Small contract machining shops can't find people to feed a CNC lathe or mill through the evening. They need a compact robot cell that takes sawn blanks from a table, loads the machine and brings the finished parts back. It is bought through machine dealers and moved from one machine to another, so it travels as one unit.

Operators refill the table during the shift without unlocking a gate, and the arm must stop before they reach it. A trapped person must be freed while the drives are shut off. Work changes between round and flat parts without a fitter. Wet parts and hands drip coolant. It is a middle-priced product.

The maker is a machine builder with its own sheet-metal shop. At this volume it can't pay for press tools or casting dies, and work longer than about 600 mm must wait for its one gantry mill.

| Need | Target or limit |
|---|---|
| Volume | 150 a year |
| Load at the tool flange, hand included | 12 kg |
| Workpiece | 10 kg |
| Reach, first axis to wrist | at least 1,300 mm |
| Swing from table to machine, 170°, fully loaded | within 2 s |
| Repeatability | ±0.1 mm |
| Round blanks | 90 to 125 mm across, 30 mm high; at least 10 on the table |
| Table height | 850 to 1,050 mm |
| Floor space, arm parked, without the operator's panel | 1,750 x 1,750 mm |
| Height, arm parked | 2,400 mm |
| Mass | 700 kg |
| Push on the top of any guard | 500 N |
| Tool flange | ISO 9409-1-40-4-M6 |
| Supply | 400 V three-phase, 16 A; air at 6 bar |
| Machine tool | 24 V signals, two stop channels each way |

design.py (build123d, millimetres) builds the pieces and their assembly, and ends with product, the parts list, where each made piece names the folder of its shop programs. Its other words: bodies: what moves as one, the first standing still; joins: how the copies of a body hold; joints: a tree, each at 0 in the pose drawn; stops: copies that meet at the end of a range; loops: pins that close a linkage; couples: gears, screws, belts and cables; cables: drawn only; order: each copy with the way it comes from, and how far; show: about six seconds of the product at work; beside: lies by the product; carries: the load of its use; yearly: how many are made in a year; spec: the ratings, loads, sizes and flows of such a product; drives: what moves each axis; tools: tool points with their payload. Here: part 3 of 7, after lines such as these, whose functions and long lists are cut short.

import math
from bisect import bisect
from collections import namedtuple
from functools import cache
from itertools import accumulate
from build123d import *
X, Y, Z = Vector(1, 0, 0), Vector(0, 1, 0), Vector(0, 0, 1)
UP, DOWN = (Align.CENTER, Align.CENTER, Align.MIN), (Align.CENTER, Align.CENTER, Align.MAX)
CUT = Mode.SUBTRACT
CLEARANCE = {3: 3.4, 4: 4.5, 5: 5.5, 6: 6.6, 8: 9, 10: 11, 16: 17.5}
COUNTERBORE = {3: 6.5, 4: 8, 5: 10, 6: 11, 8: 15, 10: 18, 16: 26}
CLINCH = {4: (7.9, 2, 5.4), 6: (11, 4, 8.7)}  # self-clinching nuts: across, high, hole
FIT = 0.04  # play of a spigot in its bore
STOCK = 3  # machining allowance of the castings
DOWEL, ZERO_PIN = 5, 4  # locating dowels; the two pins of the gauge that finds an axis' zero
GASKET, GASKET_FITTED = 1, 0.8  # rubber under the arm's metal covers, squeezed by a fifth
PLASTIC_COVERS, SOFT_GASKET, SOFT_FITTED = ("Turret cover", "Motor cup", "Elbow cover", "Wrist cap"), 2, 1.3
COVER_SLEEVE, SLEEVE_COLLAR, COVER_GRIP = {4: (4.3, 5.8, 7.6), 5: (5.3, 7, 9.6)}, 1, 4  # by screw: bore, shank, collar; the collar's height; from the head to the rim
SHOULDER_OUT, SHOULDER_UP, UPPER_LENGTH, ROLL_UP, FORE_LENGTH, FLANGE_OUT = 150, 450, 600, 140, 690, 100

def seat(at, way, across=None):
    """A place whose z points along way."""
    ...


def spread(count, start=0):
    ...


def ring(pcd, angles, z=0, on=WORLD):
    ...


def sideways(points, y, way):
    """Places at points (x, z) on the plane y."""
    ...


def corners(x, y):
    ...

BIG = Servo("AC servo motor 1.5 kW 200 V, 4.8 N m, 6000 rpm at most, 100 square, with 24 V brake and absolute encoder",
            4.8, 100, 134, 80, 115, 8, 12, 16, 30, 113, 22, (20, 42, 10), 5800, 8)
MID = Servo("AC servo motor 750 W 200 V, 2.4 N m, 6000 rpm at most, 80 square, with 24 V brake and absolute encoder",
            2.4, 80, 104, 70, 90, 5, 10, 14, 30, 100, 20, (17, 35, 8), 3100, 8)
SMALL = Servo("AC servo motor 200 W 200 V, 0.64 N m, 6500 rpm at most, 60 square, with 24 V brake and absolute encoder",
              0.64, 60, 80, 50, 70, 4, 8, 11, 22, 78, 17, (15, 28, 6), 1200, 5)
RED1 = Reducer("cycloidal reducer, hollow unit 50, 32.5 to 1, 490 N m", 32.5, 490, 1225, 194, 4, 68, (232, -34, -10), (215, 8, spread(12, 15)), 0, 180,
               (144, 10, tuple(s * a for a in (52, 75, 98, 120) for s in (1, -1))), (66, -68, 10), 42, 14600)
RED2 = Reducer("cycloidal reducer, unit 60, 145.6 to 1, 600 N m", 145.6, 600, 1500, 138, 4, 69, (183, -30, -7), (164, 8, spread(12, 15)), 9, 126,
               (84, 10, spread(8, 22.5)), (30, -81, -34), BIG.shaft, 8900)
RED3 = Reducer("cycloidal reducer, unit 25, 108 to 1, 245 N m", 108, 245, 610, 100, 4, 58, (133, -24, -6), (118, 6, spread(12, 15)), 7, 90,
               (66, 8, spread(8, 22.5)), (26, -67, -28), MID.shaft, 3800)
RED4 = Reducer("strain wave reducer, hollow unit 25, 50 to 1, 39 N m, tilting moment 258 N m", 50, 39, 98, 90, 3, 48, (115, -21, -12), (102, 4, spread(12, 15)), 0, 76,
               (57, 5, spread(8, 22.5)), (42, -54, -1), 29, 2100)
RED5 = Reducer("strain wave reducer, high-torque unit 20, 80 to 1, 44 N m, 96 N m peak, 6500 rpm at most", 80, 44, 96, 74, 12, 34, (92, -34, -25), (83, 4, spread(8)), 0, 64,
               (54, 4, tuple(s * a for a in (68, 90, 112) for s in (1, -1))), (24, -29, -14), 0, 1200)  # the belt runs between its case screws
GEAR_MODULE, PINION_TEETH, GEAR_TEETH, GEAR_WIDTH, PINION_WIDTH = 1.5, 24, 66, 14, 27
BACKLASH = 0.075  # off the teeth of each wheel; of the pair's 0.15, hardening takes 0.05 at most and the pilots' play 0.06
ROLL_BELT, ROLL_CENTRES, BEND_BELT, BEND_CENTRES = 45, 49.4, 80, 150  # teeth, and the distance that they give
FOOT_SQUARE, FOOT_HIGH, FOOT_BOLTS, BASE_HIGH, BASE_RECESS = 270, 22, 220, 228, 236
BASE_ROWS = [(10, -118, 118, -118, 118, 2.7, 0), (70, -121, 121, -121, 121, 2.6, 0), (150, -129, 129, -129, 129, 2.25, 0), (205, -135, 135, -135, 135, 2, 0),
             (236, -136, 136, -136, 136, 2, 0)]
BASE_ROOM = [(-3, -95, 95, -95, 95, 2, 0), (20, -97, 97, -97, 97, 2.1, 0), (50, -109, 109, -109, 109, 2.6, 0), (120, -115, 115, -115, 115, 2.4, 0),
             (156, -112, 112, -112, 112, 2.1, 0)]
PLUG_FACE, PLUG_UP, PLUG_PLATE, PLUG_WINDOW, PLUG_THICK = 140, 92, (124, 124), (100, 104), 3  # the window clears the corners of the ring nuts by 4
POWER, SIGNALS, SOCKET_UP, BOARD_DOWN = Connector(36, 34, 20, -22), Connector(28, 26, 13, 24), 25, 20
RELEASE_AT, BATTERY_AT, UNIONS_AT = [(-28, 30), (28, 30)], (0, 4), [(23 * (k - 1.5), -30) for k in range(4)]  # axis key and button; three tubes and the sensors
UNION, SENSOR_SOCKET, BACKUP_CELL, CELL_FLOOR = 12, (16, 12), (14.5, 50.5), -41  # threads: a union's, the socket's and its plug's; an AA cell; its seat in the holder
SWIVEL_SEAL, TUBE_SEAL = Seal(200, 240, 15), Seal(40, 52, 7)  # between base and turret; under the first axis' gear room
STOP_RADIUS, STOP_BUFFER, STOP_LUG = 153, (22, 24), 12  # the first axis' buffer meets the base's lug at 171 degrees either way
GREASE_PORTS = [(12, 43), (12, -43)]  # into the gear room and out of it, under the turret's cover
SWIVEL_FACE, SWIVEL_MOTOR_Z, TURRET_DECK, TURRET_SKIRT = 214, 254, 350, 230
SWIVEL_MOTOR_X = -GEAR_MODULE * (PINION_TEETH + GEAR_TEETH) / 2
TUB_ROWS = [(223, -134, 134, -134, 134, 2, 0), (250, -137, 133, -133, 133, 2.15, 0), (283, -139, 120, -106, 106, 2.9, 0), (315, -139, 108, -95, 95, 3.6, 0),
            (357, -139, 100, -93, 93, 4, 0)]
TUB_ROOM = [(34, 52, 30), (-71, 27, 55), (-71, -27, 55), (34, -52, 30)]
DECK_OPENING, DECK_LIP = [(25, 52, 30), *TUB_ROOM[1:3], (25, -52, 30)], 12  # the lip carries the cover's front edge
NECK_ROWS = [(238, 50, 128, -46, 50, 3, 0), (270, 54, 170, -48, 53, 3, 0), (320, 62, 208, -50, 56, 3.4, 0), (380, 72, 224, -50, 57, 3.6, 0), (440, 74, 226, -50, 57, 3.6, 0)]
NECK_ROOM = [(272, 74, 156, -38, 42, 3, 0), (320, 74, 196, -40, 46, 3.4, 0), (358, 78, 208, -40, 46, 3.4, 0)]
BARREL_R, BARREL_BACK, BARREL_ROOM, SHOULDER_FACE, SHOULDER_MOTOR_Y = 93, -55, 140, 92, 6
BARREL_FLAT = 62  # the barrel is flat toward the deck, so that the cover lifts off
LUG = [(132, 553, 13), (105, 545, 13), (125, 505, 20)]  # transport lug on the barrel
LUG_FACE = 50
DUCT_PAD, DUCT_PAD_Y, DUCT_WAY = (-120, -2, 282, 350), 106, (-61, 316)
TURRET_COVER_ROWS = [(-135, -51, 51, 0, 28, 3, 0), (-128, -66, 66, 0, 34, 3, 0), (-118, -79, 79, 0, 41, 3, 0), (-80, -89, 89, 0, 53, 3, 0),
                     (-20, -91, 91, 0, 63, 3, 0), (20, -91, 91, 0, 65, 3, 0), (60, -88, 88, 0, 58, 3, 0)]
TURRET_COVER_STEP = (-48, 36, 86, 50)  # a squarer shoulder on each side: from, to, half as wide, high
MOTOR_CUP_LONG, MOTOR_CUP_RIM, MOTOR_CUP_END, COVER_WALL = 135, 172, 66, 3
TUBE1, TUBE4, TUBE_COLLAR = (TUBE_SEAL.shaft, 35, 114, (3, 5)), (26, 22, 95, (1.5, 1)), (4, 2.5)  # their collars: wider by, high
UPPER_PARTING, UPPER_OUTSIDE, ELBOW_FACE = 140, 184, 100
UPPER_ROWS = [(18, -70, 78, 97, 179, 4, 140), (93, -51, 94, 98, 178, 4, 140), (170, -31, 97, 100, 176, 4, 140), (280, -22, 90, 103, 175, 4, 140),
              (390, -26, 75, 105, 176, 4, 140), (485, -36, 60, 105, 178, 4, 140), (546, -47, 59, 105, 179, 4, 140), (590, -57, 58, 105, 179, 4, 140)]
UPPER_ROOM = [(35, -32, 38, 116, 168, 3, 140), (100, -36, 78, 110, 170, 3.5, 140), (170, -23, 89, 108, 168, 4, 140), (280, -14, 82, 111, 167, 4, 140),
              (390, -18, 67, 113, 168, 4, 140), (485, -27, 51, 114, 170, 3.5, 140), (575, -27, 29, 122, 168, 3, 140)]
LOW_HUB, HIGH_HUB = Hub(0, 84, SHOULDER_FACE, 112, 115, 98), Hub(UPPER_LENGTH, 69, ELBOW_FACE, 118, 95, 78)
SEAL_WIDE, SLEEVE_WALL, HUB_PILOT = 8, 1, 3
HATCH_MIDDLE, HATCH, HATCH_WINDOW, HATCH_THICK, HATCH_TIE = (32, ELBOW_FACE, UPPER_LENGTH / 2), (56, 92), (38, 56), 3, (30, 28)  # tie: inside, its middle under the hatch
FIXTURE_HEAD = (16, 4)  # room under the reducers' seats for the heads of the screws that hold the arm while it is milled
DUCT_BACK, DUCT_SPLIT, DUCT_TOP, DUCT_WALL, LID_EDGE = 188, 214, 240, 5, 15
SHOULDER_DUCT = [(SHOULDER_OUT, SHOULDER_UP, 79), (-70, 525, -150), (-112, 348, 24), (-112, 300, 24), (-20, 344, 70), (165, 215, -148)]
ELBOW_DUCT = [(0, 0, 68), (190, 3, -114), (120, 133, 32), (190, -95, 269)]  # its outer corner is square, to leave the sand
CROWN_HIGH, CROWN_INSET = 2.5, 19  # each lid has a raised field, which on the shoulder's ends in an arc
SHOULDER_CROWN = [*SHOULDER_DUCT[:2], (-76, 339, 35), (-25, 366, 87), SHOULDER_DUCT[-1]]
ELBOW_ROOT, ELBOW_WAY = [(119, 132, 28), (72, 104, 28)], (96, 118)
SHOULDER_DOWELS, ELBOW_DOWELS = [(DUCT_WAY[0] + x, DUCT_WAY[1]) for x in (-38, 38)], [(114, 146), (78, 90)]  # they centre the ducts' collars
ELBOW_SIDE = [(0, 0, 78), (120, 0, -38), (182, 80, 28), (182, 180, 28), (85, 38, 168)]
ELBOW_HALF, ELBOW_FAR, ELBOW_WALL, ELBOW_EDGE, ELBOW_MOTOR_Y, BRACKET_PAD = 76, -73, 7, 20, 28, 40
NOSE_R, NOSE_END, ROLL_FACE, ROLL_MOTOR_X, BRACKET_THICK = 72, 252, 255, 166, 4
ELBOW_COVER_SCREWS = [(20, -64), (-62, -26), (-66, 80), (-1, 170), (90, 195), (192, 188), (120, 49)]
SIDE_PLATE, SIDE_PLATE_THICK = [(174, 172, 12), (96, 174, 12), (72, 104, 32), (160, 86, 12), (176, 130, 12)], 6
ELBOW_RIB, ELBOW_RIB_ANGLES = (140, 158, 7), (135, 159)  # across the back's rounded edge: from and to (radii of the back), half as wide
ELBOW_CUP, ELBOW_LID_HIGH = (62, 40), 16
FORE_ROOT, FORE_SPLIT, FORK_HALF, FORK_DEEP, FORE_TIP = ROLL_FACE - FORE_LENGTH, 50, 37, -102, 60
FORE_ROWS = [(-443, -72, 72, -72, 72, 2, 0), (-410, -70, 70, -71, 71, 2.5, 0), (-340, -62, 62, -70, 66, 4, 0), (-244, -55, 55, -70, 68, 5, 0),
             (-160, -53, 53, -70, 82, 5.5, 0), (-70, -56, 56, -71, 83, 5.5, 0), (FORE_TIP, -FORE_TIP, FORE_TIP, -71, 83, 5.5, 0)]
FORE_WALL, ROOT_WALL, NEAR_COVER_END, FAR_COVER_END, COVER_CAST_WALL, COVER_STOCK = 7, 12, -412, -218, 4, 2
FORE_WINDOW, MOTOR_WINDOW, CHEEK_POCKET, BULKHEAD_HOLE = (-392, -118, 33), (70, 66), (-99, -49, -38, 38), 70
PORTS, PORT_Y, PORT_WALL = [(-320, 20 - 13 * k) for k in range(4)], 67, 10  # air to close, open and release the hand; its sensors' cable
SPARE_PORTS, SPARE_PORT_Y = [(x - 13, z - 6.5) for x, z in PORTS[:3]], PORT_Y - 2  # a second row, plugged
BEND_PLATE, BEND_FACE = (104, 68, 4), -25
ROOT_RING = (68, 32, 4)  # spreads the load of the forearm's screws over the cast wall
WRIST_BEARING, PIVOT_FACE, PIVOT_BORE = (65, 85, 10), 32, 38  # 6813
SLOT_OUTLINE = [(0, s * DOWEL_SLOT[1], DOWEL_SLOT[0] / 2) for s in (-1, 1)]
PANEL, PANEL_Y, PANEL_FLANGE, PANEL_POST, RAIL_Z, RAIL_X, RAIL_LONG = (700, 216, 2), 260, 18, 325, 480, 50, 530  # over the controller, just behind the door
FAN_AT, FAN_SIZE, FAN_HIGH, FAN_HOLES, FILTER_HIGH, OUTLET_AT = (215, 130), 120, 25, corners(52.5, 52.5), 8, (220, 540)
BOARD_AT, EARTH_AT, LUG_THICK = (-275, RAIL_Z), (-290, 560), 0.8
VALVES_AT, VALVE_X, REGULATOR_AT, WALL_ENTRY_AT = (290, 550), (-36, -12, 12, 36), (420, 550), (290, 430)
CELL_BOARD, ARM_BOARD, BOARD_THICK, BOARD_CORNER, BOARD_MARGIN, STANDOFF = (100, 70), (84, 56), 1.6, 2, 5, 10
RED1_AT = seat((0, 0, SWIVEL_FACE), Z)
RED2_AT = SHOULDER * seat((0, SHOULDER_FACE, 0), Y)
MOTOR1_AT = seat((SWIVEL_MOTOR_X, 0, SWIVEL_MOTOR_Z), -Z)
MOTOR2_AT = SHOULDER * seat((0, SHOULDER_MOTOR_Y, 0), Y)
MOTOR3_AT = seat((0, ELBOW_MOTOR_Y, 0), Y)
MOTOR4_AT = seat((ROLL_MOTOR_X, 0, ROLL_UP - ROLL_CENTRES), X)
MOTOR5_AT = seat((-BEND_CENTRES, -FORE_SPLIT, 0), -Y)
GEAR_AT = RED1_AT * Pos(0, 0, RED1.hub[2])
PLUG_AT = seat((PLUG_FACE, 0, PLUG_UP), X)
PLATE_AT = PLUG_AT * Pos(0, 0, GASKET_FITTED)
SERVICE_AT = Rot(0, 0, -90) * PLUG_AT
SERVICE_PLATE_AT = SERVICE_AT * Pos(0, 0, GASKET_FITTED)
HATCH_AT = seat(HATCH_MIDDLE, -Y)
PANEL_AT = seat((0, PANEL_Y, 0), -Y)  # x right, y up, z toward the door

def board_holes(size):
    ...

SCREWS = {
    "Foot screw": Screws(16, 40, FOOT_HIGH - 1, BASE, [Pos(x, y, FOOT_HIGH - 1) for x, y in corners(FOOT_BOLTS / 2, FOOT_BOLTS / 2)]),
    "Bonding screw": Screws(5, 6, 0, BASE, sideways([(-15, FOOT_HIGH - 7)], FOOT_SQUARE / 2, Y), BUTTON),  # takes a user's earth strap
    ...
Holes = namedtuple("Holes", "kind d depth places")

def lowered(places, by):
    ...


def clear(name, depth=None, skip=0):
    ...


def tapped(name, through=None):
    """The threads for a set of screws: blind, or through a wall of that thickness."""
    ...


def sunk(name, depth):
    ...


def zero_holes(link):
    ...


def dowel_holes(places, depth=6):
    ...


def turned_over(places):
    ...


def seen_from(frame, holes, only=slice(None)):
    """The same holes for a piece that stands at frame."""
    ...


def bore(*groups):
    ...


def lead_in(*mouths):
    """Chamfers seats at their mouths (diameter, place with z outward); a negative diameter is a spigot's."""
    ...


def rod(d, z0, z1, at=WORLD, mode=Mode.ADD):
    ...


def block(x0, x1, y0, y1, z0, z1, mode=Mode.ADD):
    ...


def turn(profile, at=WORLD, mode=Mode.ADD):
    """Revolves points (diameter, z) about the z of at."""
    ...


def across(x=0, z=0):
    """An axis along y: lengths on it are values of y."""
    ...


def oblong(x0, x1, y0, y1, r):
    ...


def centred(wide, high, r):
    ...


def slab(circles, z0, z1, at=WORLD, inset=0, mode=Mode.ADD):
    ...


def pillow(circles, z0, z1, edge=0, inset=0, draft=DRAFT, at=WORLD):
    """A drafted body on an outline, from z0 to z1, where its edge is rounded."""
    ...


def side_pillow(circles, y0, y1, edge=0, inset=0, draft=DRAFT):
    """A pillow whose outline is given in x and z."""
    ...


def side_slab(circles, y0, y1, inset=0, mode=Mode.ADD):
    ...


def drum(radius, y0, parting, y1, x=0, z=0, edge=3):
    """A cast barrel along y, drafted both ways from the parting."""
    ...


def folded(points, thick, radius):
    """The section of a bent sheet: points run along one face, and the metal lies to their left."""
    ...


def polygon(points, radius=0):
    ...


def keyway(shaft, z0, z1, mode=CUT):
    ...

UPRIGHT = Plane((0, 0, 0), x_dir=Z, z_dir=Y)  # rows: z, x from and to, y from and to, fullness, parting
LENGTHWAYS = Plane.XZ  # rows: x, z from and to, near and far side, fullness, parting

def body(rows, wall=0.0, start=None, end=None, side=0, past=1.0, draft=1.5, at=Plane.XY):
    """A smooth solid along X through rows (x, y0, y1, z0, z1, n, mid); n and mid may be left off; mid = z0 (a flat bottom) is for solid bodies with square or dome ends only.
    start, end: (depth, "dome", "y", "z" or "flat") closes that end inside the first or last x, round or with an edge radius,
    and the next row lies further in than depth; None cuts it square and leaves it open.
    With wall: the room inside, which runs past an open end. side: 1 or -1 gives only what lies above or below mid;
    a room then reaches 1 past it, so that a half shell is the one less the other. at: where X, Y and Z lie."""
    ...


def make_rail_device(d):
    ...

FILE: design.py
def rail_devices(d):
    return [PANEL_AT * Pos(x, RAIL_Z) * make_rail_device(d) for x in d.places]


def make_valve_island():
    with BuildPart() as island:
        block(-64, 64, -20, 20, 0, 4)
        block(-48, 48, -40, 40, 0, 24)
        for x in VALVE_X:
            block(x - 11, x + 11, -36, 52, 24, 52)
        bore(seen_from(Pos(VALVES_AT), clear("Air set screw"), slice(0, 2)))
    return island.part


def make_regulator():
    with BuildPart() as regulator:
        block(-40, 40, -12, 12, 0, 4)
        block(-24, 24, -22, 22, 0, 50)
        turn([(0, -100), (26, -100), (38, -84), (38, 0), (30, 0), (30, 62), (0, 62)], seat((0, 0, 26), Y))
        rod(40, 50, 64)
        bore(seen_from(Pos(REGULATOR_AT), clear("Air set screw"), slice(2, 4)))
    return regulator.part


@cache
def make_earth_lug():
    with BuildPart() as lug:
        slab([(0, 0, 4), (8, 0, 2.5)], 0, LUG_THICK)
        Hole(2.15)
        rod(4.4, 7, 17, seat((0, 0, 2.2), X))
    return lug.part


def make_fan():
    with BuildPart() as fan:
        slab(centred(FAN_SIZE, FAN_SIZE, 6), 0, FAN_HIGH)
        Hole(57)
        rod(44, 0, 23)
        with Locations(*[p * Rot(35, 0, 0) for p in ring(76, spread(7), 13)]):
            Box(34, 26, 1.5)
        block(-58, 58, -2, 2, 0, 3)
        with Locations(*FAN_HOLES):
            Hole(CLEARANCE[4] / 2)
        rod(114, FAN_HIGH - 1, FAN_HIGH)  # the finger guard
        for r in range(26, 56, 8):
            turn([(2 * r, FAN_HIGH - 1), (2 * r + 12, FAN_HIGH - 1), (2 * r + 12, FAN_HIGH), (2 * r, FAN_HIGH)], mode=CUT)
        with Locations((0, 0, FAN_HIGH)):
            for angle in (0, 90):
                Box(116, 2, 1, rotation=(0, 0, angle), align=DOWN)
    return fan.part


@cache
def make_filter():
    with BuildPart() as frame:
        slab(centred(FAN_SIZE, FAN_SIZE, 6), 0, FILTER_HIGH)
        with GridLocations(12, 12, 8, 8):
            Box(10, 10, FILTER_HIGH, align=UP, mode=CUT)
        with Locations(*FAN_HOLES):
            Hole(CLEARANCE[4] / 2)
            Cylinder(CLINCH[4][0] / 2 + 0.2, CLINCH[4][1] + 0.2, align=UP, mode=CUT)
    return frame.part


# ================================================================ the arm
# A casting is drawn as poured, with its stock; its core is taken out, and then it is machined.
FAR = 400  # reach of a facing cut
PLUG_BOSS_FROM = FOOT_HIGH - 6  # the boss grows out of the foot


def roof(level, way, parting=0):
    """Cuts away what lies beyond a level along way, with draft from the parting to both sides."""
    ridge_line, fall = way * level * sum(way) + Y * parting, way * -FAR * math.tan(math.radians(1.5))
    points = [ridge_line + fall - Y * FAR, ridge_line, ridge_line + fall + Y * FAR, ridge_line + way * 50 + Y * FAR, ridge_line + way * 50 - Y * FAR]
    extrude(polygon(points), 2 * FAR, dir=way.cross(Y), both=True, mode=CUT)


def ridge(x0, x1, y0, y1, z0, z1):
    """A cast block whose four sides fall away from the parting y = 0."""
    for y in (y0, y1):
        add(side_pillow(oblong(x0, x1, z0, z1, 5), 0, y, 3, draft=1.2))


@cache
def base_casting():
    half = FOOT_SQUARE / 2
    with BuildPart() as base:
        ridge(-half - 1, half + 1, -half, half, -STOCK - 3, FOOT_HIGH + 3)
        add(body(BASE_ROWS, at=UPRIGHT))
        roof(BASE_HIGH + 6, Z)
        ridge(60, PLUG_FACE + STOCK + 1, -PLUG_PLATE[0] / 2 - 3, PLUG_PLATE[0] / 2 + 3, PLUG_BOSS_FROM, PLUG_UP + PLUG_PLATE[1] / 2 + 4)
        add(side_pillow(oblong(-PLUG_PLATE[0] / 2 - 5, PLUG_PLATE[0] / 2 + 5, PLUG_BOSS_FROM, PLUG_UP + PLUG_PLATE[1] / 2 + 5, 10), -60, -PLUG_FACE - STOCK, 2))
        add(side_pillow(oblong(-STOP_LUG, STOP_LUG, BASE_HIGH - 32, BASE_HIGH - 6, 5), SWIVEL_SEAL.outside / 2 + 4, STOP_RADIUS + 7, 2))
    return base.part


@cache
def base_core():
    ledge = SWIVEL_FACE + RED1.flange[1]
    with BuildPart() as core:
        add(body(BASE_ROOM, at=UPRIGHT))
        turn([(0, -40), (180, -40), (186, 0), (RED1.body - 2 * STOCK, 150), (RED1.body - 2 * STOCK, ledge + STOCK), (BASE_RECESS - 2 * STOCK, ledge + STOCK),
              (BASE_RECESS - 2 * STOCK, BASE_HIGH + STOCK),
              (290, BASE_HIGH + STOCK), (290, BASE_HIGH + 40), (0, BASE_HIGH + 40)])
        slab(centred(*PLUG_WINDOW, 8), -60, 1, PLUG_AT)
        slab(centred(*PLUG_WINDOW, 8), -60, 35, SERVICE_AT)
        block(PLUG_FACE + 0.4, PLUG_FACE + 35, -70, 70, PLUG_BOSS_FROM - 4, PLUG_UP + 70)  # this print forms the face that is ground for the plug plate
    return core.part


SEAT_BOTTOM = SWIVEL_FACE - RED1.length - 6
BASE_MOUTHS = [(RED1.body, RED1_AT * Pos(0, 0, RED1.flange[1])), (SWIVEL_SEAL.outside, Pos(0, 0, BASE_HIGH))]
FOOT_DOWELS = [Pos(0, y, 0) for y in (-122, 122)]
BASE_HOLES = [clear("Foot screw"), sunk("Foot screw", 6), tapped("Swivel case screw"), tapped("Plug plate screw"),
              Holes("ream", 10, 12, [p * Rot(180, 0, 0) for p in FOOT_DOWELS]), tapped("Service plate screw"), tapped("Bonding screw")]


def make_base():
    ledge = SWIVEL_FACE + RED1.flange[1]
    with BuildPart() as base:
        add(base_casting())
        add(base_core(), mode=CUT)
        block(-FAR, FAR, -FAR, FAR, -50, 0, CUT)
        block(-FAR, FAR, -FAR, FAR, BASE_HIGH, FAR, CUT)
        block(PLUG_FACE, FAR, -FAR, FAR, 0, PLUG_UP + 70, CUT)
        block(-FAR, FAR, -FAR, -PLUG_FACE, 0, FAR, CUT)
        rod(BASE_RECESS, ledge, BASE_HIGH, mode=CUT)
        rod(SWIVEL_SEAL.outside, BASE_HIGH - SWIVEL_SEAL.wide, BASE_HIGH, mode=CUT)
        rod(RED1.body, SEAT_BOTTOM, ledge, mode=CUT)
        lead_in(*BASE_MOUTHS)
        bore(*BASE_HOLES, zero_holes("base"))
    return base.part


PLUG_SOCKETS = {c: PLATE_AT * Pos(c.x, SOCKET_UP, PLUG_THICK) for c in (POWER, SIGNALS)}
ARM_STANDOFFS = lowered(SCREWS["Arm board screw"].places, BOARD_THICK + 2 * STANDOFF)


def make_plug_plate():
    with BuildPart() as plate:
        slab(centred(*PLUG_PLATE, 6), 0, PLUG_THICK)
        bore(seen_from(PLUG_AT, clear("Plug plate screw")), *[seen_from(PLATE_AT, Holes("drill", c.thread + 0.2, PLUG_THICK, [p])) for c, p in PLUG_SOCKETS.items()],
             seen_from(PLATE_AT, Holes("drill", 4.2, PLUG_THICK, lowered(ARM_STANDOFFS, -PLUG_THICK))))
    return plate.part


RELEASE_KEY, RELEASE_BUTTON, BATTERY, *UNIONS, SENSOR_UNION = (SERVICE_PLATE_AT * Pos(x, y, PLUG_THICK) for x, y in (*RELEASE_AT, BATTERY_AT, *UNIONS_AT))
SERVICE_FITTINGS = {22: [RELEASE_KEY, RELEASE_BUTTON, BATTERY], UNION: UNIONS, SENSOR_SOCKET[0]: [SENSOR_UNION]}


def make_service_plate():
    with BuildPart() as plate:
        slab(centred(*PLUG_PLATE, 6), 0, PLUG_THICK)
        bore(seen_from(SERVICE_AT, clear("Service plate screw")),
             *[seen_from(SERVICE_PLATE_AT, Holes("drill", thread + 0.3, PLUG_THICK, places)) for thread, places in SERVICE_FITTINGS.items()])
    return plate.part


@cache
def make_plug_gasket():
    with BuildPart() as gasket:
        slab(centred(*PLUG_PLATE, 6), 0, GASKET)
        slab(centred(*PLUG_WINDOW, 8), 0, GASKET, mode=CUT)
        bore(seen_from(PLUG_AT, clear("Plug plate screw")))
    return gasket.part


def make_arm_board():
    with BuildPart() as board:
        slab(centred(*ARM_BOARD, BOARD_CORNER), 0, BOARD_THICK)
        with Locations(*board_holes(ARM_BOARD)):
            Hole(1.6)
    return board.part


def gear_face(teeth, start):
    """Involute teeth of 20 degrees; start is the angle of a tooth's middle."""
    pitch, angle = GEAR_MODULE * teeth / 2, math.radians(20)
    base, tip, root = pitch * math.cos(angle), pitch + GEAR_MODULE, pitch - 1.25 * GEAR_MODULE
    involute = lambda r: math.tan(a := math.acos(min(base / r, 1))) - a
    half = lambda r: (math.pi * GEAR_MODULE / 2 - BACKLASH) / (2 * pitch) + involute(pitch) - involute(r)
    radii, edges = [root + (tip - root) * k / 5 for k in range(6)], []
    at = lambda r, t: Vector(r * math.cos(t), r * math.sin(t))
    for t in map(math.radians, spread(teeth, start)):
        step = math.tau / teeth
        edges += [Edge.make_spline([at(r, t - half(r)) for r in radii]), Edge.make_line(at(tip, t - half(tip)), at(tip, t + half(tip))),
                  Edge.make_spline([at(r, t + half(r)) for r in radii[::-1]]), Edge.make_line(at(root, t + half(root)), at(root, t + step - half(root)))]
    return Face(Wire(edges))


GEAR_HOLES = [seen_from(GEAR_AT, h) for h in (clear("Swivel gear screw"), sunk("Swivel gear screw", 6))]
GEAR_SPIGOT = 3


def swivel_gear_profile(stock):
    tips, hub = GEAR_MODULE * (GEAR_TEETH + 2), RED1.hub[0]
    return [(RED1.bore, 0), (hub + FIT - 2 * stock, 0), (hub + FIT - 2 * stock, -GEAR_SPIGOT), (hub + 8, -GEAR_SPIGOT), (hub + 8, 0), (tips, 0),
            (tips, GEAR_WIDTH), (RED1.bore, GEAR_WIDTH)]


def make_swivel_gear():
    with BuildPart() as gear:
        extrude(gear_face(GEAR_TEETH, 0), GEAR_WIDTH, dir=Z)
        rod(RED1.hub[0] + 8, -GEAR_SPIGOT, 0)
        rod(RED1.hub[0] + FIT, -GEAR_SPIGOT, 0, mode=CUT)
        Hole(RED1.bore / 2)
        bore(*GEAR_HOLES)
    return gear.part


def make_swivel_pinion():
    with BuildPart() as pinion:
        extrude(gear_face(PINION_TEETH, 180 / PINION_TEETH), PINION_WIDTH, dir=Z)
        Hole(BIG.shaft / 2)
        keyway(BIG.shaft, 0, PINION_WIDTH)
    return pinion.part


def tube_profile(outside, inside, long, cone, stock=0):
    """0.06 tight in its bore, and pressed in up to its collar; stock: left on seat, shank and cone for grinding."""
    seat_d, shank, collar, high = outside + 0.06 + 2 * stock, outside - 0.1 + 2 * stock, outside + TUBE_COLLAR[0], TUBE_COLLAR[1]
    return [(inside + 1, 0), (collar, 0), (collar, -high), (seat_d, -high), (seat_d, -15), (shank, -16), (shank, cone[1] - long), (outside - cone[0] + 2 * stock, -long),
            (inside + 0.6, -long), (inside, 0.3 - long), (inside, -0.5)]


def make_swivel_tube():
    with BuildPart() as tube:
        turn(tube_profile(*TUBE1))
    return tube.part


def make_roll_tube():
    with BuildPart() as tube:
        turn(tube_profile(*TUBE4))
    return tube.part


TURRET_BOSS, GEAR_ROOM, GEAR_ROOM_TOP, PINION_ROOM = SWIVEL_SEAL.shaft, 112, 242, 42
COLLAR_SEAT = TUBE1[0] + TUBE_COLLAR[0] + 1
SHOULDER_SEAT, SHOULDER_WEB = SHOULDER_FACE + RED2.flange[1], SHOULDER_FACE - RED2.length - 2


def barrel_casting():
    with BuildPart() as barrel:
        drum(BARREL_R, BARREL_BACK - STOCK, 0, SHOULDER_SEAT + STOCK, SHOULDER_OUT, SHOULDER_UP)
        roof(BARREL_FLAT, -X)
    return barrel.part


@cache
def turret_casting():
    barrel = barrel_casting()
    with BuildPart() as turret:
        add(body(TUB_ROWS, at=UPRIGHT))
        roof(TURRET_DECK + 5, Z)
        roof(TURRET_SKIRT - 6, -Z)
        add(body(NECK_ROWS, at=UPRIGHT))
        add(barrel)
        add(side_pillow(oblong(-16, 16, TURRET_SKIRT - STOCK - 2, TURRET_SKIRT + 28, 4), -95, -STOP_RADIUS - 15, 2))  # ear for the buffer
        for y in (-20, LUG_FACE + STOCK):
            add(side_pillow(LUG, 0, y, 3))
        add(side_pillow(oblong(DUCT_PAD[0], DUCT_PAD[1], DUCT_PAD[2], DUCT_PAD[3] + 2, 14), 40, DUCT_PAD_Y + STOCK, 3))
        rod(TURRET_BOSS + 2 * STOCK, SWIVEL_FACE - 10, TURRET_SKIRT)
        roof(SWIVEL_FACE - HUB_PILOT - 5, -Z)
    return turret.part


@cache
def turret_core():
    with BuildPart() as core:
        add(pillow(TUB_ROOM, TURRET_DECK - DECK_LIP, SWIVEL_MOTOR_Z + 2, 6, draft=0))
        slab(DECK_OPENING, TURRET_DECK - DECK_LIP, TURRET_DECK + 45)
        add(body(NECK_ROOM, at=UPRIGHT))
        side_slab(oblong(50, 100, 284, 336, 10), -28, 30)  # the harness passes into the neck
        side_slab(oblong(115, 175, 340, 400, 10), -36, 0)  # and on to the second motor
        rod(BARREL_ROOM, BARREL_BACK - 40, SHOULDER_MOTOR_Y - STOCK, across(SHOULDER_OUT, SHOULDER_UP))
        rod(BIG.pilot - 2 * STOCK, 0, 40, across(SHOULDER_OUT, SHOULDER_UP))
        turn([(0, SHOULDER_WEB), (RED2.body + 8, SHOULDER_WEB), (RED2.body + 8, SHOULDER_WEB + 12), (RED2.body - 2 * STOCK, SHOULDER_WEB + 19),
              (RED2.body - 2 * STOCK, SHOULDER_SEAT + 35), (0, SHOULDER_SEAT + 35)],
             across(SHOULDER_OUT, SHOULDER_UP))
        rod(50, 60, DUCT_PAD_Y + 30, across(*DUCT_WAY))
        rod(GEAR_ROOM - 2 * STOCK, SWIVEL_FACE - 40, GEAR_ROOM_TOP - STOCK)
        rod(TUBE1[0] - 2 * STOCK, SWIVEL_FACE, SWIVEL_MOTOR_Z + 10)
    return core.part


TURRET_HOLES = [clear("Turret screw"), sunk("Turret screw", 4), tapped("Swivel motor screw"), tapped("Turret cover screw"), tapped("Shoulder case screw"),
                tapped("Shoulder motor screw", SHOULDER_WEB - SHOULDER_MOTOR_Y), tapped("Motor cup screw"), tapped("Lug screw"), sunk("Lug screw", STOCK + 1),
                tapped("Shoulder duct screw"), dowel_holes(sideways(SHOULDER_DOWELS, DUCT_PAD_Y, Y)),
                Holes("spot", COUNTERBORE[6], 4, [Pos(x, y, SWIVEL_MOTOR_Z + 4) for x, y in GREASE_PORTS])]
TURRET_UNDERSIDE = [tapped("Stop screw"), Holes("thread", 6, SWIVEL_MOTOR_Z + 2 - GEAR_ROOM_TOP, [seat((x, y, GEAR_ROOM_TOP), -Z) for x, y in GREASE_PORTS])]
TURRET_MOUTHS = [*[(d, RED1_AT * seat((0, 0, -HUB_PILOT), -Z)) for d in (RED1.output, -TURRET_BOSS)], (RED2.body, RED2_AT * Pos(0, 0, RED2.flange[1])),
                 *[(BIG.pilot, at * Rot(180, 0, 0)) for at in (MOTOR1_AT, MOTOR2_AT)]]
MOTOR_SEAT = [(x + SWIVEL_MOTOR_X, y, r) for x, y, r in centred(BIG.square + 4, BIG.square + 4, 14)]
DECK_FRONT = 61


def make_turret():
    axis = across(SHOULDER_OUT, SHOULDER_UP)
    with BuildPart() as turret:
        add(turret_casting())
        add(turret_core(), mode=CUT)
        rod(2 * FAR, 150, SWIVEL_FACE - HUB_PILOT, mode=CUT)
        turn([(TURRET_BOSS, 150), (2 * FAR, 150), (2 * FAR, TURRET_SKIRT), (TURRET_BOSS, TURRET_SKIRT)], mode=CUT)
        rod(RED1.output, 150, SWIVEL_FACE, mode=CUT)
        rod(GEAR_ROOM, 150, GEAR_ROOM_TOP, mode=CUT)
        rod(PINION_ROOM, 150, SWIVEL_MOTOR_Z, Pos(SWIVEL_MOTOR_X, 0), CUT)
        rod(TUBE1[0], 150, SWIVEL_MOTOR_Z + 10, mode=CUT)
        rod(COLLAR_SEAT, SWIVEL_MOTOR_Z - TUBE_COLLAR[1], SWIVEL_MOTOR_Z + 10, mode=CUT)
        slab(MOTOR_SEAT, SWIVEL_MOTOR_Z, SWIVEL_MOTOR_Z + 10, mode=CUT)
        rod(BIG.pilot, GEAR_ROOM_TOP + 6, SWIVEL_MOTOR_Z, Pos(SWIVEL_MOTOR_X, 0), CUT)
        block(-FAR, DECK_FRONT, -FAR, FAR, TURRET_DECK, TURRET_DECK + 10, CUT)
        block(-FAR, FAR, DUCT_PAD_Y, FAR, DUCT_PAD[2] - 2, FAR, CUT)
        rod(2 * BARREL_R + 2, SHOULDER_SEAT, SHOULDER_SEAT + 10, axis, CUT)
        rod(2 * BARREL_R + 2, BARREL_BACK - 10, BARREL_BACK, axis, CUT)
        rod(BARREL_ROOM - 2, 0, SHOULDER_MOTOR_Y, axis, CUT)
        rod(BIG.pilot, 0, 40, axis, CUT)
        rod(RED2.body, SHOULDER_WEB + 12, SHOULDER_FACE, axis, CUT)
        lead_in(*TURRET_MOUTHS)
        bore(*TURRET_HOLES, *TURRET_UNDERSIDE, zero_holes("turret"))
    return turret.part


def well(name, wall, start, deep):
    """Cuts a drafted well, or with a wall the pillar round it, at each of a cover's screws."""
    d = COUNTERBORE[SCREWS[name].d] + 2 * wall
    for p in SCREWS[name].places:
        turn([(0, start), (d, start), (d + (deep - start) / 45, deep), (0, deep)], p, CUT)


def pillared(room, name, deep):
    """A plastic cover's room, less a pillar round each screw."""
    with BuildPart() as hollow:
        add(room)
        well(name, 2.5, -SCREWS[name].grip - 4, deep)
    return hollow.part


def hollowed(outer, room, name, deep):
    add(outer)
    add(room, mode=CUT)
    sleeved = name.removesuffix(" screw") in PLASTIC_COVERS
    bore(clear(name)._replace(d=COVER_SLEEVE[SCREWS[name].d][1] + 0.3) if sleeved else clear(name))
    well(name, 0, -SLEEVE_COLLAR * sleeved, deep)


def turret_cover_shape(w):
    start, end, half, high = TURRET_COVER_STEP
    with BuildPart() as shape:
        add(body(TURRET_COVER_ROWS, w, side=1, past=0, at=Plane.XY.offset(TURRET_DECK)))
        add(pillow(oblong(start, end, -half, half, 14), TURRET_DECK + 8, TURRET_DECK + high - w, 7 - w, w, 3))
        add(pillow(oblong(TURRET_COVER_ROWS[0][0] + 0.2, TURRET_COVER_ROWS[-1][0] - 0.2, -120, 120, 10), TURRET_DECK - 2, TURRET_DECK + 80, inset=w, draft=1), mode=Mode.INTERSECT)
    return shape.part


@cache
def turret_cover_room():
    return pillared(turret_cover_shape(COVER_WALL), "Turret cover screw", 70)


@cache
def make_turret_cover():
    with BuildPart() as cover:
        hollowed(turret_cover_shape(0), turret_cover_room(), "Turret cover screw", 70)
    return cover.part


def motor_cup_shape(w):
    end, rim = BARREL_BACK - MOTOR_CUP_LONG, MOTOR_CUP_RIM
    with BuildPart() as shape:
        turn([(0, BARREL_BACK + w), (rim - 2 * w, BARREL_BACK + w), (rim - 0.6 - 2 * w, BARREL_BACK - 14), (2 * (MOTOR_CUP_END - w), end + w), (0, end + w)],
             across(SHOULDER_OUT, SHOULDER_UP))
        fillet(shape.faces().sort_by(Axis.Y)[0].edges(), 14 - w)
    return shape.part


@cache
def motor_cup_room():
    return pillared(motor_cup_shape(COVER_WALL), "Motor cup screw", MOTOR_CUP_LONG)


@cache
def make_motor_cup():
    with BuildPart() as cup:
        hollowed(motor_cup_shape(0), motor_cup_room(), "Motor cup screw", MOTOR_CUP_LONG)
    return cup.part

@cache
def upper_arm_casting():
    with BuildPart() as arm:
        add(body(UPPER_ROWS, at=UPRIGHT))
        for hub in (LOW_HUB, HIGH_HUB):
            drum(hub.radius, hub.face - HUB_PILOT - STOCK, UPPER_PARTING, UPPER_OUTSIDE + STOCK, 0, hub.z, 6)
        add(pillow(centred(HATCH[0] + 6, HATCH[1] + 6, 9), -20, STOCK, 2, at=HATCH_AT))
    return arm.part


@cache
def upper_arm_core():
    with BuildPart() as core:
        add(body(UPPER_ROOM, at=UPRIGHT))
        for hub in (LOW_HUB, HIGH_HUB):
            wide = hub.seal - 2 * STOCK
            turn([(0, hub.face - 35), (38, hub.face - 35), (42, hub.floor + 2), (wide - 8, hub.floor + 2), (wide, hub.floor + 6), (wide, UPPER_OUTSIDE),
                  (wide - 4, UPPER_OUTSIDE + 40), (0, UPPER_OUTSIDE + 40)], across(0, hub.z))
        slab(centred(*HATCH_WINDOW, 8), -25, 30, HATCH_AT)  # this print also steadies the core's middle
    return core.part


UPPER_ARM_HOLES = [clear("Upper arm screw"), sunk("Upper arm screw", 5), clear("Elbow screw"), sunk("Elbow screw", 5)]
HATCH_FACING, HATCH_THREADS = centred(HATCH[0] + 10, HATCH[1] + 10, 10), tapped("Arm hatch screw")
UPPER_ARM_MOUTHS = [[(unit.output, seat((0, hub.face - HUB_PILOT, hub.z), -Y)), (hub.seal, seat((0, UPPER_OUTSIDE, hub.z), Y))] for hub,
                    unit in ((LOW_HUB, RED2), (HIGH_HUB, RED3))]


def make_upper_arm():
    with BuildPart() as arm:
        add(upper_arm_casting())
        add(upper_arm_core(), mode=CUT)
        block(-FAR, FAR, UPPER_OUTSIDE, FAR, -FAR, 2 * FAR, CUT)
        for hub, unit in ((LOW_HUB, RED2), (HIGH_HUB, RED3)):
            rod(2 * hub.radius, 0, hub.face - HUB_PILOT, across(0, hub.z), CUT)
            rod(unit.output, 0, hub.face, across(0, hub.z), CUT)
            rod(hub.seal, UPPER_OUTSIDE - SEAL_WIDE, FAR, across(0, hub.z), CUT)
        slab(HATCH_FACING, 0, 2 * STOCK, HATCH_AT, mode=CUT)
        lead_in(*UPPER_ARM_MOUTHS[0], *UPPER_ARM_MOUTHS[1])
        bore(*UPPER_ARM_HOLES, HATCH_THREADS, zero_holes("upper arm"))
        wide, deep = FIXTURE_HEAD
        for s in (SCREWS["Upper arm screw"], SCREWS["Elbow screw"]):
            for p in turned_over(lowered(s.places, s.grip)):
                turn([(0, 0), (wide, 0), (wide, -deep), (0, -deep - 0.3 * wide)], p, CUT)
    return arm.part


def make_arm_hatch():
    with BuildPart() as hatch:
        slab(centred(*HATCH, 6), 0, HATCH_THICK)
        bore(seen_from(HATCH_AT, clear("Arm hatch screw")))
    return hatch.part


def make_hatch_gasket():
    with BuildPart() as gasket:
        slab(centred(*HATCH, 6), 0, GASKET)
        slab(centred(*HATCH_WINDOW, 8), 0, GASKET, mode=CUT)
        bore(seen_from(HATCH_AT, clear("Arm hatch screw")))
    return gasket.part


def boss(x, z, y0, y1, d=16, mode=CUT):
    """A drafted pillar for a screw, d across at y0 and wider toward y1."""
    turn([(0, y0), (d, y0), (d + abs(y1 - y0) / 14, y1), (0, y1)], across(x, z), mode)


Duct = namedtuple("Duct", "side root root_y floor way hub_at hub root_screws lid_screws dowels")
SHOULDER_WAY = Duct(SHOULDER_DUCT, oblong(DUCT_PAD[0], DUCT_PAD[1], DUCT_PAD[2] + 2, DUCT_PAD[3] + 6, 16), DUCT_PAD_Y, 10.5, DUCT_WAY, (SHOULDER_OUT, SHOULDER_UP),
                    LOW_HUB, "Shoulder duct screw", "Shoulder lid screw", SHOULDER_DOWELS)
ELBOW_WAYS = Duct(ELBOW_DUCT, ELBOW_ROOT, ELBOW_HALF + SIDE_PLATE_THICK, 12.5, ELBOW_WAY, (0, 0), HIGH_HUB, "Elbow duct screw", "Elbow lid screw", ELBOW_DOWELS)
COLLAR_END, CABLE_HOLE, DUCT_DOWEL_DEEP = UPPER_OUTSIDE - SEAL_WIDE - 2, 34, 7.5


@cache
def duct_casting(shoulder):
    d = SHOULDER_WAY if shoulder else ELBOW_WAYS
    with BuildPart() as duct:
        add(side_pillow(d.side, DUCT_SPLIT + STOCK, DUCT_BACK, 5))
        add(side_pillow(d.root, DUCT_BACK + 6, d.root_y - STOCK, 3, draft=1.2))
        boss(*d.hub_at, COLLAR_END - STOCK, DUCT_BACK + 2, d.hub.collar + 5, Mode.ADD)
    return duct.part


@cache
def duct_core(shoulder):
    d = SHOULDER_WAY if shoulder else ELBOW_WAYS
    floor = d.root_y + d.floor
    with BuildPart() as core:
        add(side_pillow(d.side, DUCT_SPLIT + STOCK, DUCT_BACK + DUCT_WALL, 3, DUCT_WALL + 1))
        add(side_pillow(d.root, DUCT_BACK + 10, floor, 3, DUCT_WALL + 1, 1.2))
        for p in SCREWS[d.lid_screws].places:
            boss(p.position.X, p.position.Z, DUCT_SPLIT + STOCK, DUCT_BACK + DUCT_WALL - 1, 14)
        add(side_pillow(d.side, DUCT_SPLIT + STOCK, DUCT_SPLIT + 28, 0, DUCT_WALL + 1))
        boss(*d.hub_at, COLLAR_END - 25, DUCT_BACK + 10, d.hub.collar - 16, Mode.ADD)
        boss(*d.way, d.root_y - 25, floor + 2, CABLE_HOLE, Mode.ADD)
    return core.part


def collar_nose(d):
    return -d.hub.collar, seat((d.hub_at[0], COLLAR_END, d.hub_at[1]), -Y)


def duct_holes(d):
    return [clear(d.root_screws), sunk(d.root_screws, 4), tapped(d.lid_screws), dowel_holes(sideways(d.dowels[1:], d.root_y, -Y), DUCT_DOWEL_DEEP)]


def duct_slot(d):
    """The place of the slot for the dowel that is farther from the collar, with y along the line of both."""
    far, near = (Vector(x, d.root_y, z) for x, z in d.dowels)
    return seat(far, -Y, (near - far).cross(Y))


def machined_duct(shoulder):
    d = SHOULDER_WAY if shoulder else ELBOW_WAYS
    casting, core = duct_casting(shoulder), duct_core(shoulder)
    with BuildPart() as duct:
        add(casting)
        add(core, mode=CUT)
        block(-FAR, FAR, DUCT_SPLIT, FAR, -FAR, 2 * FAR, CUT)
        block(-FAR, FAR, 0, d.root_y, -FAR, 2 * FAR, CUT)
        turn([(0, COLLAR_END - 10), (d.hub.collar + 12, COLLAR_END - 10), (d.hub.collar + 12, DUCT_BACK - 1), (d.hub.collar, DUCT_BACK - 1), (d.hub.collar, COLLAR_END),
              (0, COLLAR_END)], across(*d.hub_at), CUT)
        lead_in(collar_nose(d))
        bore(*duct_holes(d))
        slab(SLOT_OUTLINE, -DUCT_DOWEL_DEEP, 0, duct_slot(d), mode=CUT)
    return duct.part


def make_shoulder_duct():
    return machined_duct(True)


def make_elbow_duct():
    return machined_duct(False)


@cache
def lid_casting(shoulder):
    with BuildPart() as lid:
        add(side_pillow((SHOULDER_WAY if shoulder else ELBOW_WAYS).side, DUCT_SPLIT - STOCK, DUCT_TOP, LID_EDGE))
        add(side_pillow(SHOULDER_CROWN if shoulder else ELBOW_DUCT, DUCT_TOP - 1, DUCT_TOP + CROWN_HIGH, 2, CROWN_INSET, 10))
    return lid.part


@cache
def lid_core(shoulder):
    d = SHOULDER_WAY if shoulder else ELBOW_WAYS
    with BuildPart() as core:
        add(side_pillow(d.side, DUCT_SPLIT - STOCK, DUCT_TOP - DUCT_WALL, LID_EDGE - DUCT_WALL, DUCT_WALL))
        for p in SCREWS[d.lid_screws].places:
            boss(p.position.X, p.position.Z, DUCT_SPLIT - STOCK, DUCT_TOP, 15)
        add(side_pillow(d.side, DUCT_SPLIT - STOCK, DUCT_SPLIT - 25, 0, DUCT_WALL))
    return core.part


def lid_holes(shoulder):
    name = (SHOULDER_WAY if shoulder else ELBOW_WAYS).lid_screws
    return [clear(name), sunk(name, 14)] + [tapped("Crown screw", DUCT_WALL + CROWN_HIGH)] * shoulder


def machined_lid(shoulder):
    with BuildPart() as lid:
        add(lid_casting(shoulder))
        add(lid_core(shoulder), mode=CUT)
        block(-FAR, FAR, 0, DUCT_SPLIT, -FAR, 2 * FAR, CUT)
        bore(*lid_holes(shoulder))
    return lid.part


@cache
def make_shoulder_lid():
    return machined_lid(True)


@cache
def make_elbow_lid():
    return machined_lid(False)


ROLL_AXIS = seat((0, 0, ROLL_UP), X)  # lengths on it are values of x
ELBOW_SEAT, ROLL_SEAT, ROLL_SEAT_END = ELBOW_FACE + RED3.flange[1], ROLL_FACE + RED4.flange[1], ROLL_FACE - RED4.length - 3
BRACKET_BOSS = [(128, 150, 11), (148, 132, 11), (160, 150, 9)]


@cache
def elbow_casting():
    with BuildPart() as elbow:
        add(side_pillow(ELBOW_SIDE, 0, ELBOW_HALF, ELBOW_EDGE, draft=1.2))
        add(side_pillow(ELBOW_SIDE, 0, ELBOW_FAR - STOCK, draft=1.2))
        boss(0, 0, ELBOW_SEAT + STOCK, 40, RED3.flange[0] + 3, Mode.ADD)
        add(side_pillow(SIDE_PLATE, 50, ELBOW_HALF + STOCK, 2, -3))
        (x, z, _), (*radii, half) = ELBOW_SIDE[-1], ELBOW_RIB
        for a in map(math.radians, ELBOW_RIB_ANGLES):
            add(side_pillow([(x + r * math.cos(a), z + r * math.sin(a), half) for r in radii], 50, ELBOW_HALF + STOCK, 2))
        turn([(0, 150), (2 * NOSE_R - 14, 150), (2 * NOSE_R, 205), (2 * NOSE_R, NOSE_END + STOCK), (0, NOSE_END + STOCK + 3)], ROLL_AXIS)
    return elbow.part


@cache
def elbow_core():
    with BuildPart() as core:
        add(side_pillow(ELBOW_SIDE, 0, ELBOW_HALF - 12, ELBOW_EDGE - 9, ELBOW_WALL + 1, 1.2))
        add(side_pillow(ELBOW_SIDE, 0, ELBOW_FAR - 35, 0, ELBOW_WALL + 1, 1.2))
        rod(2 * 66, ELBOW_MOTOR_Y - STOCK, FAR, across(), CUT)
        rod(20, 36, FAR, across(-70), CUT)  # backs the zero hole
        side_slab(BRACKET_BOSS, BRACKET_PAD - STOCK, FAR, mode=CUT)
        for x, z in ELBOW_COVER_SCREWS:
            rod(15, ELBOW_FAR - STOCK, ELBOW_FAR + 26, across(x, z), CUT)
        rod(MID.pilot - 2 * STOCK, 0, 50, across())
        rod(RED3.body - 2 * STOCK, ELBOW_FACE - RED3.length + STOCK - 1, ELBOW_SEAT + 35, across())
        rod(CABLE_HOLE + 6, 40, ELBOW_HALF + 30, across(*ELBOW_WAY))
        turn([(0, 190), (RED4.body - 2 * STOCK, 190), (RED4.body - 2 * STOCK, ROLL_SEAT + STOCK), (RED4.flange[0] - STOCK, ROLL_SEAT + STOCK),
              (RED4.flange[0] - STOCK, NOSE_END + 40), (0, NOSE_END + 45)], ROLL_AXIS)
    return core.part


SIDE_PLATE_THREADS = tapped("Elbow duct screw", SIDE_PLATE_THICK)
ELBOW_HOLES = [tapped("Elbow case screw"), tapped("Elbow motor screw", ELBOW_FACE - RED3.length - 1 - ELBOW_MOTOR_Y), tapped("Side plate screw", 14), tapped("Pad screw"),
               tapped("Elbow cover screw"), tapped("Roll case screw"), tapped("Roll bracket screw"), dowel_holes(sideways(ELBOW_DOWELS, ELBOW_HALF, Y), 7),
               Holes("spot", COUNTERBORE[4], 3, lowered(SIDE_PLATE_THREADS.places, SIDE_PLATE_THICK))]  # room for the tips of the duct's screws
ELBOW_MOUTHS = [(RED3.body, seat((0, ELBOW_SEAT, 0), Y)), (MID.pilot, MOTOR3_AT * Rot(180, 0, 0)), (RED4.body, ROLL_AXIS * Pos(0, 0, ROLL_SEAT))]


def make_elbow_housing():
    with BuildPart() as elbow:
        add(elbow_casting())
        add(elbow_core(), mode=CUT)
        block(-FAR, FAR, ELBOW_HALF, FAR, -FAR, FAR, CUT)
        block(-FAR, FAR, -FAR, ELBOW_FAR, -FAR, FAR, CUT)
        rod(MID.corner + 4, 0, ELBOW_MOTOR_Y, across(), CUT)
        rod(MID.pilot, 0, 50, across(), CUT)
        rod(RED3.body, ELBOW_FACE - RED3.length - 1, ELBOW_FACE, across(), CUT)
        side_slab(BRACKET_BOSS, 0, BRACKET_PAD, -3, CUT)
        turn([(0, ROLL_SEAT_END), (RED4.body, ROLL_SEAT_END), (RED4.body, ROLL_SEAT), (RED4.flange[0] + 3, ROLL_SEAT), (RED4.flange[0] + 3, NOSE_END), (200, NOSE_END),
              (200, 300), (0, 300)], ROLL_AXIS, CUT)
        lead_in(*ELBOW_MOUTHS)
        bore(*ELBOW_HOLES, zero_holes("elbow"))
    return elbow.part


def make_side_plate():
    with BuildPart() as plate:
        side_slab(SIDE_PLATE, ELBOW_HALF, ELBOW_HALF + SIDE_PLATE_THICK)
        rod(CABLE_HOLE, 0, FAR, across(*ELBOW_WAY), CUT)
        bore(clear("Side plate screw"), SIDE_PLATE_THREADS, Holes("drill", DOWEL + 1, SIDE_PLATE_THICK, sideways(ELBOW_DOWELS, ELBOW_HALF, -Y)))
    return plate.part


def elbow_cover_shape(w):
    with BuildPart() as shape:
        add(side_pillow(ELBOW_SIDE, w + ELBOW_FAR, w + ELBOW_FAR - ELBOW_LID_HIGH, 12 - w, 1.6 + w))
        add(side_pillow(centred(*[2 * ELBOW_CUP[0] - 16] * 2, 40), w + ELBOW_FAR, w + ELBOW_FAR - ELBOW_CUP[1], 14 - w, w, 8))
    return shape.part


@cache
def elbow_cover_room():
    return pillared(elbow_cover_shape(COVER_WALL), "Elbow cover screw", ELBOW_LID_HIGH)


@cache
def make_elbow_cover():
    with BuildPart() as cover:
        hollowed(elbow_cover_shape(0), elbow_cover_room(), "Elbow cover screw", ELBOW_LID_HIGH)
    return cover.part


ROLL_BRACKET_THREADS = tapped("Roll motor screw", BRACKET_THICK)


def make_roll_bracket():
    low, front = ROLL_UP - ROLL_CENTRES - SMALL.square / 2, ROLL_MOTOR_X + BRACKET_THICK
    with BuildPart() as bracket:
        extrude(Pos(0, 0, low) * folded([(front, -33), (front, BRACKET_PAD), (114, BRACKET_PAD)], BRACKET_THICK, 4), 162 - low, dir=Z)
        block(160, 180, -40, 18, low + SMALL.square + 2, 170, CUT)  # clears the cable tube
        block(100, 148, 30, 50, low, 120, CUT)
        rod(SMALL.pilot + 0.3, -1, 10, MOTOR4_AT, CUT)
        bore(ROLL_BRACKET_THREADS)
        for p in SCREWS["Roll bracket screw"].places:  # slots, to tension the belt
            side_slab([(p.position.X, p.position.Z + dz, CLEARANCE[6] / 2) for dz in (-2, 2)], 30, 50, mode=CUT)
    return bracket.part


@cache
def forearm_skin(wall=0):
    return body(FORE_ROWS, wall, end=(FORE_TIP, "z"), at=LENGTHWAYS)


FORE_AXIS = seat((0, 0, 0), X)  # lengths on it are values of x


@cache
def forearm_casting():
    with BuildPart() as forearm:
        add(forearm_skin())
        roof(FORE_ROOT - 7, -X)
        for end, side in ((NEAR_COVER_END, 1), (FAR_COVER_END, -1)):
            extrude(polygon([(end + 1, side * (FORE_SPLIT + STOCK)), (FAR, side * (FORE_SPLIT + STOCK)), (FAR, side * 100), (end - 0.5, side * 100)]), FAR, dir=Z, both=True,
                    mode=CUT)
    return forearm.part


@cache
def forearm_core():
    start, end, half = FORE_WINDOW
    with BuildPart() as core:
        add(forearm_skin(FORE_WALL))
        block(FORE_ROOT + ROOT_WALL, FORK_DEEP - 8, -FAR, FORE_SPLIT - 14, -FAR, FAR, Mode.INTERSECT)
        block(FAR_COVER_END - 8, 0, -FAR, 14 - FORE_SPLIT, -FAR, FAR, CUT)
        add(side_pillow(oblong(start, end, -half, half, 12), 20, FORE_SPLIT + 30))
        add(side_pillow([(x - BEND_CENTRES, z, r) for x, z, r in centred(*MOTOR_WINDOW, 8)], -20, -FORE_SPLIT - 30, inset=-1))
        rod(BULKHEAD_HOLE, FORK_DEEP - 20, FORK_DEEP + 5, FORE_AXIS)
        block(FORK_DEEP, FORE_TIP + 25, -FORK_HALF, FORK_HALF, -85, 85)
        for side in (1, -1):  # the cheeks are cored out under the covers
            add(side_pillow(oblong(*CHEEK_POCKET, 10), side * (FORE_SPLIT + 30), side * (FORK_HALF + FORE_WALL), 3))
        boss(0, 0, FORE_SPLIT + 30, 0, WRIST_BEARING[1] - 18, Mode.ADD)
        boss(0, 0, -FORE_SPLIT - 30, 0, RED5.body - 12, Mode.ADD)
    return core.part


BEARING_SEAT = WRIST_BEARING[1] - 0.02  # N7
FOREARM_MOUTHS = [(BEARING_SEAT, seat((0, FORE_SPLIT, 0), Y)), (RED5.body, seat((0, -FORE_SPLIT, 0), -Y)), (RED4.output, seat((FORE_ROOT - 2, 0, 0), -X))]
FOREARM_HOLES = [clear("Forearm screw", ROOT_WALL, ROOT_RING[2]), tapped("Bend case screw", FORE_SPLIT - FORK_HALF), tapped("Bend plate screw"),
                 tapped("Near cover screw"), tapped("Far cover screw")]


def make_forearm():
    with BuildPart() as forearm:
        add(forearm_casting())
        add(forearm_core(), mode=CUT)
        block(NEAR_COVER_END - 2, FAR, FORE_SPLIT, FAR, -FAR, FAR, CUT)
        block(FAR_COVER_END - 2, FAR, -FAR, -FORE_SPLIT, -FAR, FAR, CUT)
        turn([(0, -500), (200, -500), (200, FORE_ROOT - 2), (RED4.output, FORE_ROOT - 2), (RED4.output, FORE_ROOT), (TUBE4[0], FORE_ROOT), (TUBE4[0], FORE_ROOT + 20),
              (0, FORE_ROOT + 20)], FORE_AXIS, CUT)
        rod(BEARING_SEAT, FORE_SPLIT - WRIST_BEARING[2], FAR, across(), CUT)
        rod(WRIST_BEARING[1] - 6, 0, FAR, across(), CUT)
        rod(RED5.body, -FAR, 0, across(), CUT)
        lead_in(*FOREARM_MOUTHS)
        bore(*FOREARM_HOLES, zero_holes("forearm"))
    return forearm.part


ROOT_RING_AT = seat((FORE_ROOT + ROOT_WALL, 0, 0), X)


def make_root_ring():
    with BuildPart() as washer:
        rod(ROOT_RING[0], 0, ROOT_RING[2])
        Hole(ROOT_RING[1] / 2)
        bore(seen_from(ROOT_RING_AT, clear("Forearm screw")))
    return washer.part


def cover_screws(near):
    return "Near cover screw" if near else "Far cover screw"


@cache
def forearm_cover_casting(near):
    side, end = (1, NEAR_COVER_END) if near else (-1, FAR_COVER_END)
    with BuildPart() as cover:
        add(forearm_skin())
        joint = side * (FORE_SPLIT - COVER_STOCK)
        extrude(polygon([(end - 1, joint), (FAR, joint), (FAR, side * 100), (end + 0.5, side * 100)]), FAR, dir=Z, both=True, mode=Mode.INTERSECT)
    return cover.part


@cache
def forearm_cover_core(near):
    side, end = (1, NEAR_COVER_END) if near else (-1, FAR_COVER_END)
    joint = side * (FORE_SPLIT - COVER_STOCK)
    with BuildPart() as core:
        add(forearm_skin(COVER_CAST_WALL))
        block(end + COVER_CAST_WALL + 1, FAR, joint, side * FAR, -FAR, FAR, Mode.INTERSECT)
        for p in SCREWS[cover_screws(near)].places:
            boss(p.position.X, p.position.Z, joint, side * 90, 13.5)
        if near:
            add(side_pillow([(x, z, 10) for x, z in PORTS[::3]], 90, PORT_Y - PORT_WALL - 1.5, 2), mode=CUT)
            add(side_pillow([(x, z, 6) for x, z in SPARE_PORTS[::2]], 90, SPARE_PORT_Y - 6, 2), mode=CUT)
        add(side_pillow(oblong(end + 24, 24, -30, 30, 20), joint, side * (FORE_SPLIT - 25)))
    return core.part


OUTER_PORTS, INNER_PORTS = sideways(PORTS, PORT_Y, Y), sideways(PORTS, PORT_Y - PORT_WALL, -Y)
PORT_HOLES = [Holes("thread", 5, PORT_WALL, OUTER_PORTS[:3]), Holes("thread", 6, PORT_WALL, OUTER_PORTS[3:]), Holes("spot", 12, 5, lowered(OUTER_PORTS, -5)),
              Holes("spot", 12, 3, lowered(INNER_PORTS, -3)), tapped("Port screw", 7), sunk("Port screw", 5)]


def forearm_cover_holes(near):
    return [clear(cover_screws(near)), sunk(cover_screws(near), 28)._replace(d=10)] + PORT_HOLES * near


def machined_forearm_cover(near):
    with BuildPart() as cover:
        add(forearm_cover_casting(near))
        add(forearm_cover_core(near), mode=CUT)
        block(-2 * FAR, FAR, -FORE_SPLIT, FORE_SPLIT, -FAR, FAR, CUT)
        bore(*forearm_cover_holes(near))
    return cover.part


@cache
def make_near_cover():
    return machined_forearm_cover(True)


@cache
def make_far_cover():
    return machined_forearm_cover(False)


BEND_PLATE_THREADS = seen_from(MOTOR5_AT, tapped("Bend motor screw", BEND_PLATE[2]))


def make_bend_plate():
    with BuildPart() as plate:
        slab(centred(*BEND_PLATE[:2], 6), 0, BEND_PLATE[2])
        Hole(SMALL.pilot / 2 + 0.15)
        bore(BEND_PLATE_THREADS)
        for x, y in corners(43, 25):  # slots, to tension the belt
            slab([(x + dx, y, CLEARANCE[5] / 2) for dx in (-1.5, 1.5)], 0, BEND_PLATE[2], mode=CUT)
    return plate.part


WRIST_HOLES = [clear("Pivot screw", PIVOT_FACE - BEND_FACE, 74 + BEND_FACE - PIVOT_FACE), tapped("Twist case screw"), tapped("Wrist cap screw")]
PIVOT_SEAT = WRIST_BEARING[0] + FIT
